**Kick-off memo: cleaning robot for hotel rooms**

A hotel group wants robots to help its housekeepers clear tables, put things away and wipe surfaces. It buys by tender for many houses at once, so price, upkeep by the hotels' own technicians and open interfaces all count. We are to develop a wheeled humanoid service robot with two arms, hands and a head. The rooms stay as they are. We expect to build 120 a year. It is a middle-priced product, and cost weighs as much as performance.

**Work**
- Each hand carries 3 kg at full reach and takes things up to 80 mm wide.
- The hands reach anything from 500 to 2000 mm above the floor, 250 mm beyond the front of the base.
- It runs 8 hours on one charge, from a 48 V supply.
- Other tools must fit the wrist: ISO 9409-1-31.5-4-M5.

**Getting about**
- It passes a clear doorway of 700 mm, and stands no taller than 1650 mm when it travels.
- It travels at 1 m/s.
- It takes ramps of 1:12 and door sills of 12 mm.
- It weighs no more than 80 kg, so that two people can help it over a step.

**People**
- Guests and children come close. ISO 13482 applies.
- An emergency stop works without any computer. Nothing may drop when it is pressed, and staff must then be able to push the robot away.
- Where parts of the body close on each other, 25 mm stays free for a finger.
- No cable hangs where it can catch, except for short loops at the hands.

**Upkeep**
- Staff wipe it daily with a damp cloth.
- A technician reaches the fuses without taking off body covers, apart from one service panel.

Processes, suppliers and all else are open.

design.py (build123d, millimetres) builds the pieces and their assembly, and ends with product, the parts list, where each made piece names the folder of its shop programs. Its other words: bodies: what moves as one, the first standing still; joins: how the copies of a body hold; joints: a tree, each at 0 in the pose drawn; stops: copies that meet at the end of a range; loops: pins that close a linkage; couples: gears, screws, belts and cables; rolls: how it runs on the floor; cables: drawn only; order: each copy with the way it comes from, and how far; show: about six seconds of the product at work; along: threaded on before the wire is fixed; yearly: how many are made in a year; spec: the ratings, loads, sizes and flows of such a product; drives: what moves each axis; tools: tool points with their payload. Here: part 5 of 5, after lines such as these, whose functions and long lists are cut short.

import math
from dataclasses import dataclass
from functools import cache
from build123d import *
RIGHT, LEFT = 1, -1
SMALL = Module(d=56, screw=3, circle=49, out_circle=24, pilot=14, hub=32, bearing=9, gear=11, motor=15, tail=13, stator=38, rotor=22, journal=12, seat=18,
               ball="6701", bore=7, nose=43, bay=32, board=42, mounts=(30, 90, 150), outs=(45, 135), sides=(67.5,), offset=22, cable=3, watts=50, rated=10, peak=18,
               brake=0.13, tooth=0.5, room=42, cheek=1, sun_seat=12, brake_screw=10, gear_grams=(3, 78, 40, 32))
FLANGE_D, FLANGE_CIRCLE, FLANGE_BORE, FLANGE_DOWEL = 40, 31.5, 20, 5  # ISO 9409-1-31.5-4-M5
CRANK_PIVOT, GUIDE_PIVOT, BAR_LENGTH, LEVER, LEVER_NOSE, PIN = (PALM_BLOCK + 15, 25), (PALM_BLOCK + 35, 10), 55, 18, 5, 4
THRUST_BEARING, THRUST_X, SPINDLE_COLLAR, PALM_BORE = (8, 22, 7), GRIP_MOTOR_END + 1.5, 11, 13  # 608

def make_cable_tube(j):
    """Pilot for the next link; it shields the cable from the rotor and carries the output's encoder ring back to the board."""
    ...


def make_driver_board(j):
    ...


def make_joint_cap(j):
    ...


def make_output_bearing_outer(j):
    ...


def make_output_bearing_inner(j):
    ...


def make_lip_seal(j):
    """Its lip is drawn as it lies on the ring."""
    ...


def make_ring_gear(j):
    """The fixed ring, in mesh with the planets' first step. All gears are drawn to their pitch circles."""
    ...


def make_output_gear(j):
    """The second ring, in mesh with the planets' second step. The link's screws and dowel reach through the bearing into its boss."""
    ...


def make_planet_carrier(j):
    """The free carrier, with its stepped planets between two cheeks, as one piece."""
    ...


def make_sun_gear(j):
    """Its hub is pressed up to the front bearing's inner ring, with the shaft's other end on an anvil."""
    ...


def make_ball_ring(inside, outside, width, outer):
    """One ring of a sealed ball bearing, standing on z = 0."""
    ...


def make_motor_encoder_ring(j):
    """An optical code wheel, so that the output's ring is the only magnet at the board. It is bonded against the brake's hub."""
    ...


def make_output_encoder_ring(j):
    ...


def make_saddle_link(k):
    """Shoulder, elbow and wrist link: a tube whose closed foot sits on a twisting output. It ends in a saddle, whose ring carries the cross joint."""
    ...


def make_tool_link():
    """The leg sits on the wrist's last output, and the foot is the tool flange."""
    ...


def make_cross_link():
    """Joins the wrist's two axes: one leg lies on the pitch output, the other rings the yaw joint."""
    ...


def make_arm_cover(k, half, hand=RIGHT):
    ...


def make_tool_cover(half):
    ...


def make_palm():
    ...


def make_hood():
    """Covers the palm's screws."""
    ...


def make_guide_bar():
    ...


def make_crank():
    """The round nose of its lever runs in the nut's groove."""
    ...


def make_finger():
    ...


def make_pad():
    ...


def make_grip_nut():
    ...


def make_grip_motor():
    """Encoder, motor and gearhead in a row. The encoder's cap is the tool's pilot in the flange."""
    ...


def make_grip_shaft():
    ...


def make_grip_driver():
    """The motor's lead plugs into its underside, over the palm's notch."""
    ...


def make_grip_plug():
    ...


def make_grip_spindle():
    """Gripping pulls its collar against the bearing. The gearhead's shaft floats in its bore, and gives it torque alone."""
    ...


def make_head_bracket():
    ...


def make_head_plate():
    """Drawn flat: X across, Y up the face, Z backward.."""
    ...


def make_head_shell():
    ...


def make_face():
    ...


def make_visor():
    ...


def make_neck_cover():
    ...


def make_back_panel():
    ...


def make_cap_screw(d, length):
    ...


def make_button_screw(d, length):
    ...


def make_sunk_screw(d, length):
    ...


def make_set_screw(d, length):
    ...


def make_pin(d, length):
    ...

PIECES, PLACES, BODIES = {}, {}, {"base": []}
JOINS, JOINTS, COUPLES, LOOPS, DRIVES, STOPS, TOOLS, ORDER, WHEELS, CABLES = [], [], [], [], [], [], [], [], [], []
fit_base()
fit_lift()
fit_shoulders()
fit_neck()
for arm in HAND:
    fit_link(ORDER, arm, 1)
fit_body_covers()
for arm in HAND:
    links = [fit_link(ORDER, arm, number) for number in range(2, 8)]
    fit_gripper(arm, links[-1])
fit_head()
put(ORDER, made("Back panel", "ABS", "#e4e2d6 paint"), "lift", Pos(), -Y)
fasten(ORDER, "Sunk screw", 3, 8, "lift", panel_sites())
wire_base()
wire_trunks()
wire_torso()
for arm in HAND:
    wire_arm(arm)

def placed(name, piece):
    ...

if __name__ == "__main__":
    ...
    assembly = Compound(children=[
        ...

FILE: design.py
        *placed("Sun gear 56", make_sun_gear(SMALL)),  # Sun gear 56
        *placed("Motor encoder ring 56", make_motor_encoder_ring(SMALL)),  # Motor encoder ring 56
        *placed("Ring gear 56", make_ring_gear(SMALL)),  # Ring gear 56
        *placed("Planet carrier 56", make_planet_carrier(SMALL)),  # Planet carrier 56
        *placed("Output gear 56", make_output_gear(SMALL)),  # Output gear 56
        *placed("Output bearing 56 outer ring", make_output_bearing_outer(SMALL)),  # Output bearing 56 outer ring
        *placed("Output bearing 56 inner ring", make_output_bearing_inner(SMALL)),  # Output bearing 56 inner ring
        *placed("Lip seal 56", make_lip_seal(SMALL)),  # Lip seal 56
        *placed("Cap screw M3x35", make_cap_screw(3, 35)),  # Cap screw M3x35
        *placed("Cable tube 56", make_cable_tube(SMALL)),  # Cable tube 56
        *placed("Output encoder ring 56", make_output_encoder_ring(SMALL)),  # Output encoder ring 56
        *placed("Driver board 56", make_driver_board(SMALL)),  # Driver board 56
        *placed("Joint cap 42", make_joint_cap(SMALL)),  # Joint cap 42
        *placed("Cap screw M3x50", make_cap_screw(3, 50)),  # Cap screw M3x50
        *placed("Right forearm cover B", make_arm_cover(4, -1, RIGHT)),  # Right forearm cover B
        *placed("Right forearm cover A", make_arm_cover(4, 1, RIGHT)),  # Right forearm cover A
        *placed("Wrist link", make_saddle_link(5)),  # Wrist link
        *placed("Cap screw M3x45", make_cap_screw(3, 45)),  # Cap screw M3x45
        *placed("Wrist cover A", make_arm_cover(5, 1)),  # Wrist cover A
        *placed("Wrist cover B", make_arm_cover(5, -1)),  # Wrist cover B
        *placed("Cross link", make_cross_link()),  # Cross link
        *placed("Cross cover B", make_arm_cover(6, -1)),  # Cross cover B
        *placed("Cross cover A", make_arm_cover(6, 1)),  # Cross cover A
        *placed("Tool link", make_tool_link()),  # Tool link
        *placed("Tool cover A", make_tool_cover(1)),  # Tool cover A
        *placed("Tool cover B", make_tool_cover(-1)),  # Tool cover B
        *placed("Dowel 5x12", make_pin(FLANGE_DOWEL, 12)),  # Dowel 5x12
        *placed("Grip motor", make_grip_motor()),  # Grip motor
        *placed("Grip motor shaft", make_grip_shaft()),  # Grip motor shaft
        *placed("Bearing 608 outer ring", make_ball_ring(*THRUST_BEARING, True)),  # Bearing 608 outer ring
        *placed("Bearing 608 inner ring", make_ball_ring(*THRUST_BEARING, False)),  # Bearing 608 inner ring
        *placed("Grip spindle", make_grip_spindle()),  # Grip spindle
        *placed("Palm", make_palm()),  # Palm
        *placed("Cap screw M5x70", make_cap_screw(5, 70)),  # Cap screw M5x70
        *placed("Set screw M4x6", make_set_screw(4, 6)),  # Set screw M4x6
        *placed("Grip driver", make_grip_driver()),  # Grip driver
        *placed("Grip plug", make_grip_plug()),  # Grip plug
        *placed("Grip nut", make_grip_nut()),  # Grip nut
        *placed("Crank", make_crank()),  # Crank
        *placed("Guide bar", make_guide_bar()),  # Guide bar
        *placed("Finger", make_finger()),  # Finger
        *placed("Pivot pin", make_pin(PIN, 12)),  # Pivot pin
        *placed("Pad", make_pad()),  # Pad
        *placed("Hood", make_hood()),  # Hood
        *placed("Button screw M3x6", make_button_screw(3, 6)),  # Button screw M3x6
        *placed("Left upper arm cover B", make_arm_cover(2, -1, LEFT)),  # Left upper arm cover B
        *placed("Left upper arm cover A", make_arm_cover(2, 1, LEFT)),  # Left upper arm cover A
        *placed("Left elbow cover A", make_arm_cover(3, 1, LEFT)),  # Left elbow cover A
        *placed("Left elbow cover B", make_arm_cover(3, -1, LEFT)),  # Left elbow cover B
        *placed("Left forearm cover A", make_arm_cover(4, 1, LEFT)),  # Left forearm cover A
        *placed("Left forearm cover B", make_arm_cover(4, -1, LEFT)),  # Left forearm cover B
        *placed("Head bracket", make_head_bracket()),  # Head bracket
        *placed("Neck cover", make_neck_cover()),  # Neck cover
        *placed("Head plate", make_head_plate()),  # Head plate
        *placed("Head shell", make_head_shell()),  # Head shell
        *placed("Face", make_face()),  # Face
        *placed("Visor", make_visor()),  # Visor
        *placed("Back panel", make_back_panel()),  # Back panel
        *placed("Sunk screw M3x8", make_sunk_screw(3, 8)),  # Sunk screw M3x8
    ])

product = {
    "name": "Wheeled humanoid service robot",
    "yearly": 120,
    "pieces": PIECES,
    "bodies": BODIES,
    "joins": JOINS,
    "joints": JOINTS,
    "couples": COUPLES,
    "loops": LOOPS,
    "stops": STOPS,
    "drives": DRIVES,
    "tools": TOOLS,
    # The controller gives 1 m/s only forward, with the lift down and the arms folded; else 0.2 m/s. It speeds up and slows down at 0.5 m/s2.
    # On slopes, which the inertial unit senses, it keeps the lift down and the arms in. It closes an arm's brakes whenever that arm rests,
    #   and clenches the grip nut with 500 N under a heavy load.
    # It lets the arms take the centre of mass no further back than they do hanging. With the lift up, both payloads and the castors turned in,
    #   the worst poses tip at 6.7 degrees ahead, 5.4 aslant or sideways and 5.6 backward; a 1:12 ramp has 4.8. With the lift down and the arms in it is 8.8 and more.
    # The rockers keep both drive wheels loaded: of their 9.7 degrees each way, the foot or crest of that ramp takes 4.1 and a 15 mm sill 6.5.
    # The swing joints carry no weight: over the last 15 degrees at either end they creep, and their drivers stop at 12 Nm, 100 N at the pocket's mouth.
    # Over its lowest 60 mm, where the tail enters the notch, the lift creeps at 10 mm/s and stops at 50 N.
    "rolls": {"along": [0, 1, 0], "wheels": WHEELS},
    # Rails
    #   48 V: battery, 40 A fuse, main switch, power board. The charging socket goes to the battery's own fused port.
    #   Wheels 48 V: a 10 A blade fuse on the power board, a contactor of their own, wheel driver.
    #   Drive bus 48 V, 35 A: power board, two precharging contactors in series, power board; there it has a chopper for the braking resistor,
    #     and blade fuses of 10 and 25 A for lift and torso.
    #   24 V, 5 A: converter; safety relay, contactor coils, limit switches, neck servos, and the wheel driver's brake release.
    #   12 V, 10 A: converter, fuse box; a lead of 2 x 1 mm2 to each computer, and through them cameras, scanner, ultrasonic and cliff sensors,
    #     inertial unit and speaker; the two fans.
    # Motors, brakes and encoders
    #   Wheels, 2 x 15 A peak in the phases: wheel driver, one 8 mm hybrid cable each (3 x 1.5 mm2, brake and encoder cores) through the deck into the axle.
    #     The key switch in the back of the base opens both brakes from the 24 V rail, so that the stopped robot can be pushed.
    #   Lift, 8 A peak in the phases: lift driver, an 8 mm cable for phases and brake and one for the encoder; the two limit switches go to its inputs.
    #   Arms, 11 A each with all axes at their rating; the controller keeps one under 14 A and both under 24: power trunk 2 x 2.5 mm2,
    #     hub board with a 15 A blade fuse for each arm, then one chain of 48 V and CAN through the hollow joints to the gripper's driver.
    #     The hub board's fuses and plugs lie behind the back panel, over the sleeve's top once the lift is run up 100.
    #     As far as the elbow a lead has 3 x 0.5 mm2 and three contacts a pole; behind the elbow's board it has one.
    #     That board has a 5 A electronic fuse, which resets itself when the supply is switched off and on.
    #     Each is a loose bundle of fine-stranded single cores in a braided sleeve, 15 mm longer than its way, and free to twist from the cap to the next joint.
    #     It is threaded bare end first and soldered to its own joint's board on the bench, so that no plug passes a cable tube.
    #     Each joint's driver board feeds its stator and its brake by short leads, and reads both encoder rings across an air gap.
    #   Neck, 2 x 2 A peak: hub board, 24 V and CAN, up the spine and through the pan servo's bore, beside the head camera's USB lead.
    # Stop and reset buttons: to the hub board, and by the thin trunk to the safety relay. No computer and no CAN line takes part in the stop.
    #   At once the relay opens both contactors of the drive bus and the neck's 24 V, and gives the lift driver safe torque off:
    #   the brakes of the lift, the neck and all sixteen arm axes close. By a wire of its own it starts the wheel driver's quick stop, 0.7 s and 0.35 m from full speed;
    #   after 0.8 s it gives that driver safe torque off and opens the wheels' contactor, and their brakes close.
    #   The computers stay on, and the grippers lock themselves.
    # The trunks are chain-rated cables; the energy chains hold their bend at 70, nearly nine diameters, and end below the top plate.
    # The 6 mm cables and the halves of twin leads have one core; all others have their return inside them.
    "cables": CABLES,
    "order": ORDER,
    "show": [
        {"move": {"roll": 250, "lift": 120, "neck tilt": -15, "right swing": -22, "left swing": -34, "right wrist yaw": -44, "left wrist yaw": -54}, "seconds": 1.5},
        {"move": {"lift": 30, "neck pan": -35, "neck tilt": 12, "right shoulder pitch": 14, "right shoulder roll": -18, "right arm twist": 10, "right elbow": -20,
                  "right forearm twist": -16, "right wrist pitch": 20, "right grip": 13}, "seconds": 1},
        {"move": {"right grip": 5}, "seconds": 0.6},
        {"move": {"lift": 230, "neck pan": 30, "right elbow": 25, "right wrist pitch": -10, "left shoulder pitch": 8, "left shoulder roll": -18, "left arm twist": 10,
                  "left elbow": -60, "left forearm twist": 65, "left wrist pitch": 15, "left grip": 3}, "seconds": 2},
        {"move": {"left swing": -8, "left arm twist": -12, "left wrist yaw": -35, "neck pan": 10}, "seconds": 0.7},
        {"move": {"left swing": -45, "left arm twist": 20, "left wrist yaw": -70, "neck pan": 40}, "seconds": 0.7},
    ],
    "spec": {"size": [None, None, 1500], "grams": 69000, "volts": 48, "run_hours": 8},
}
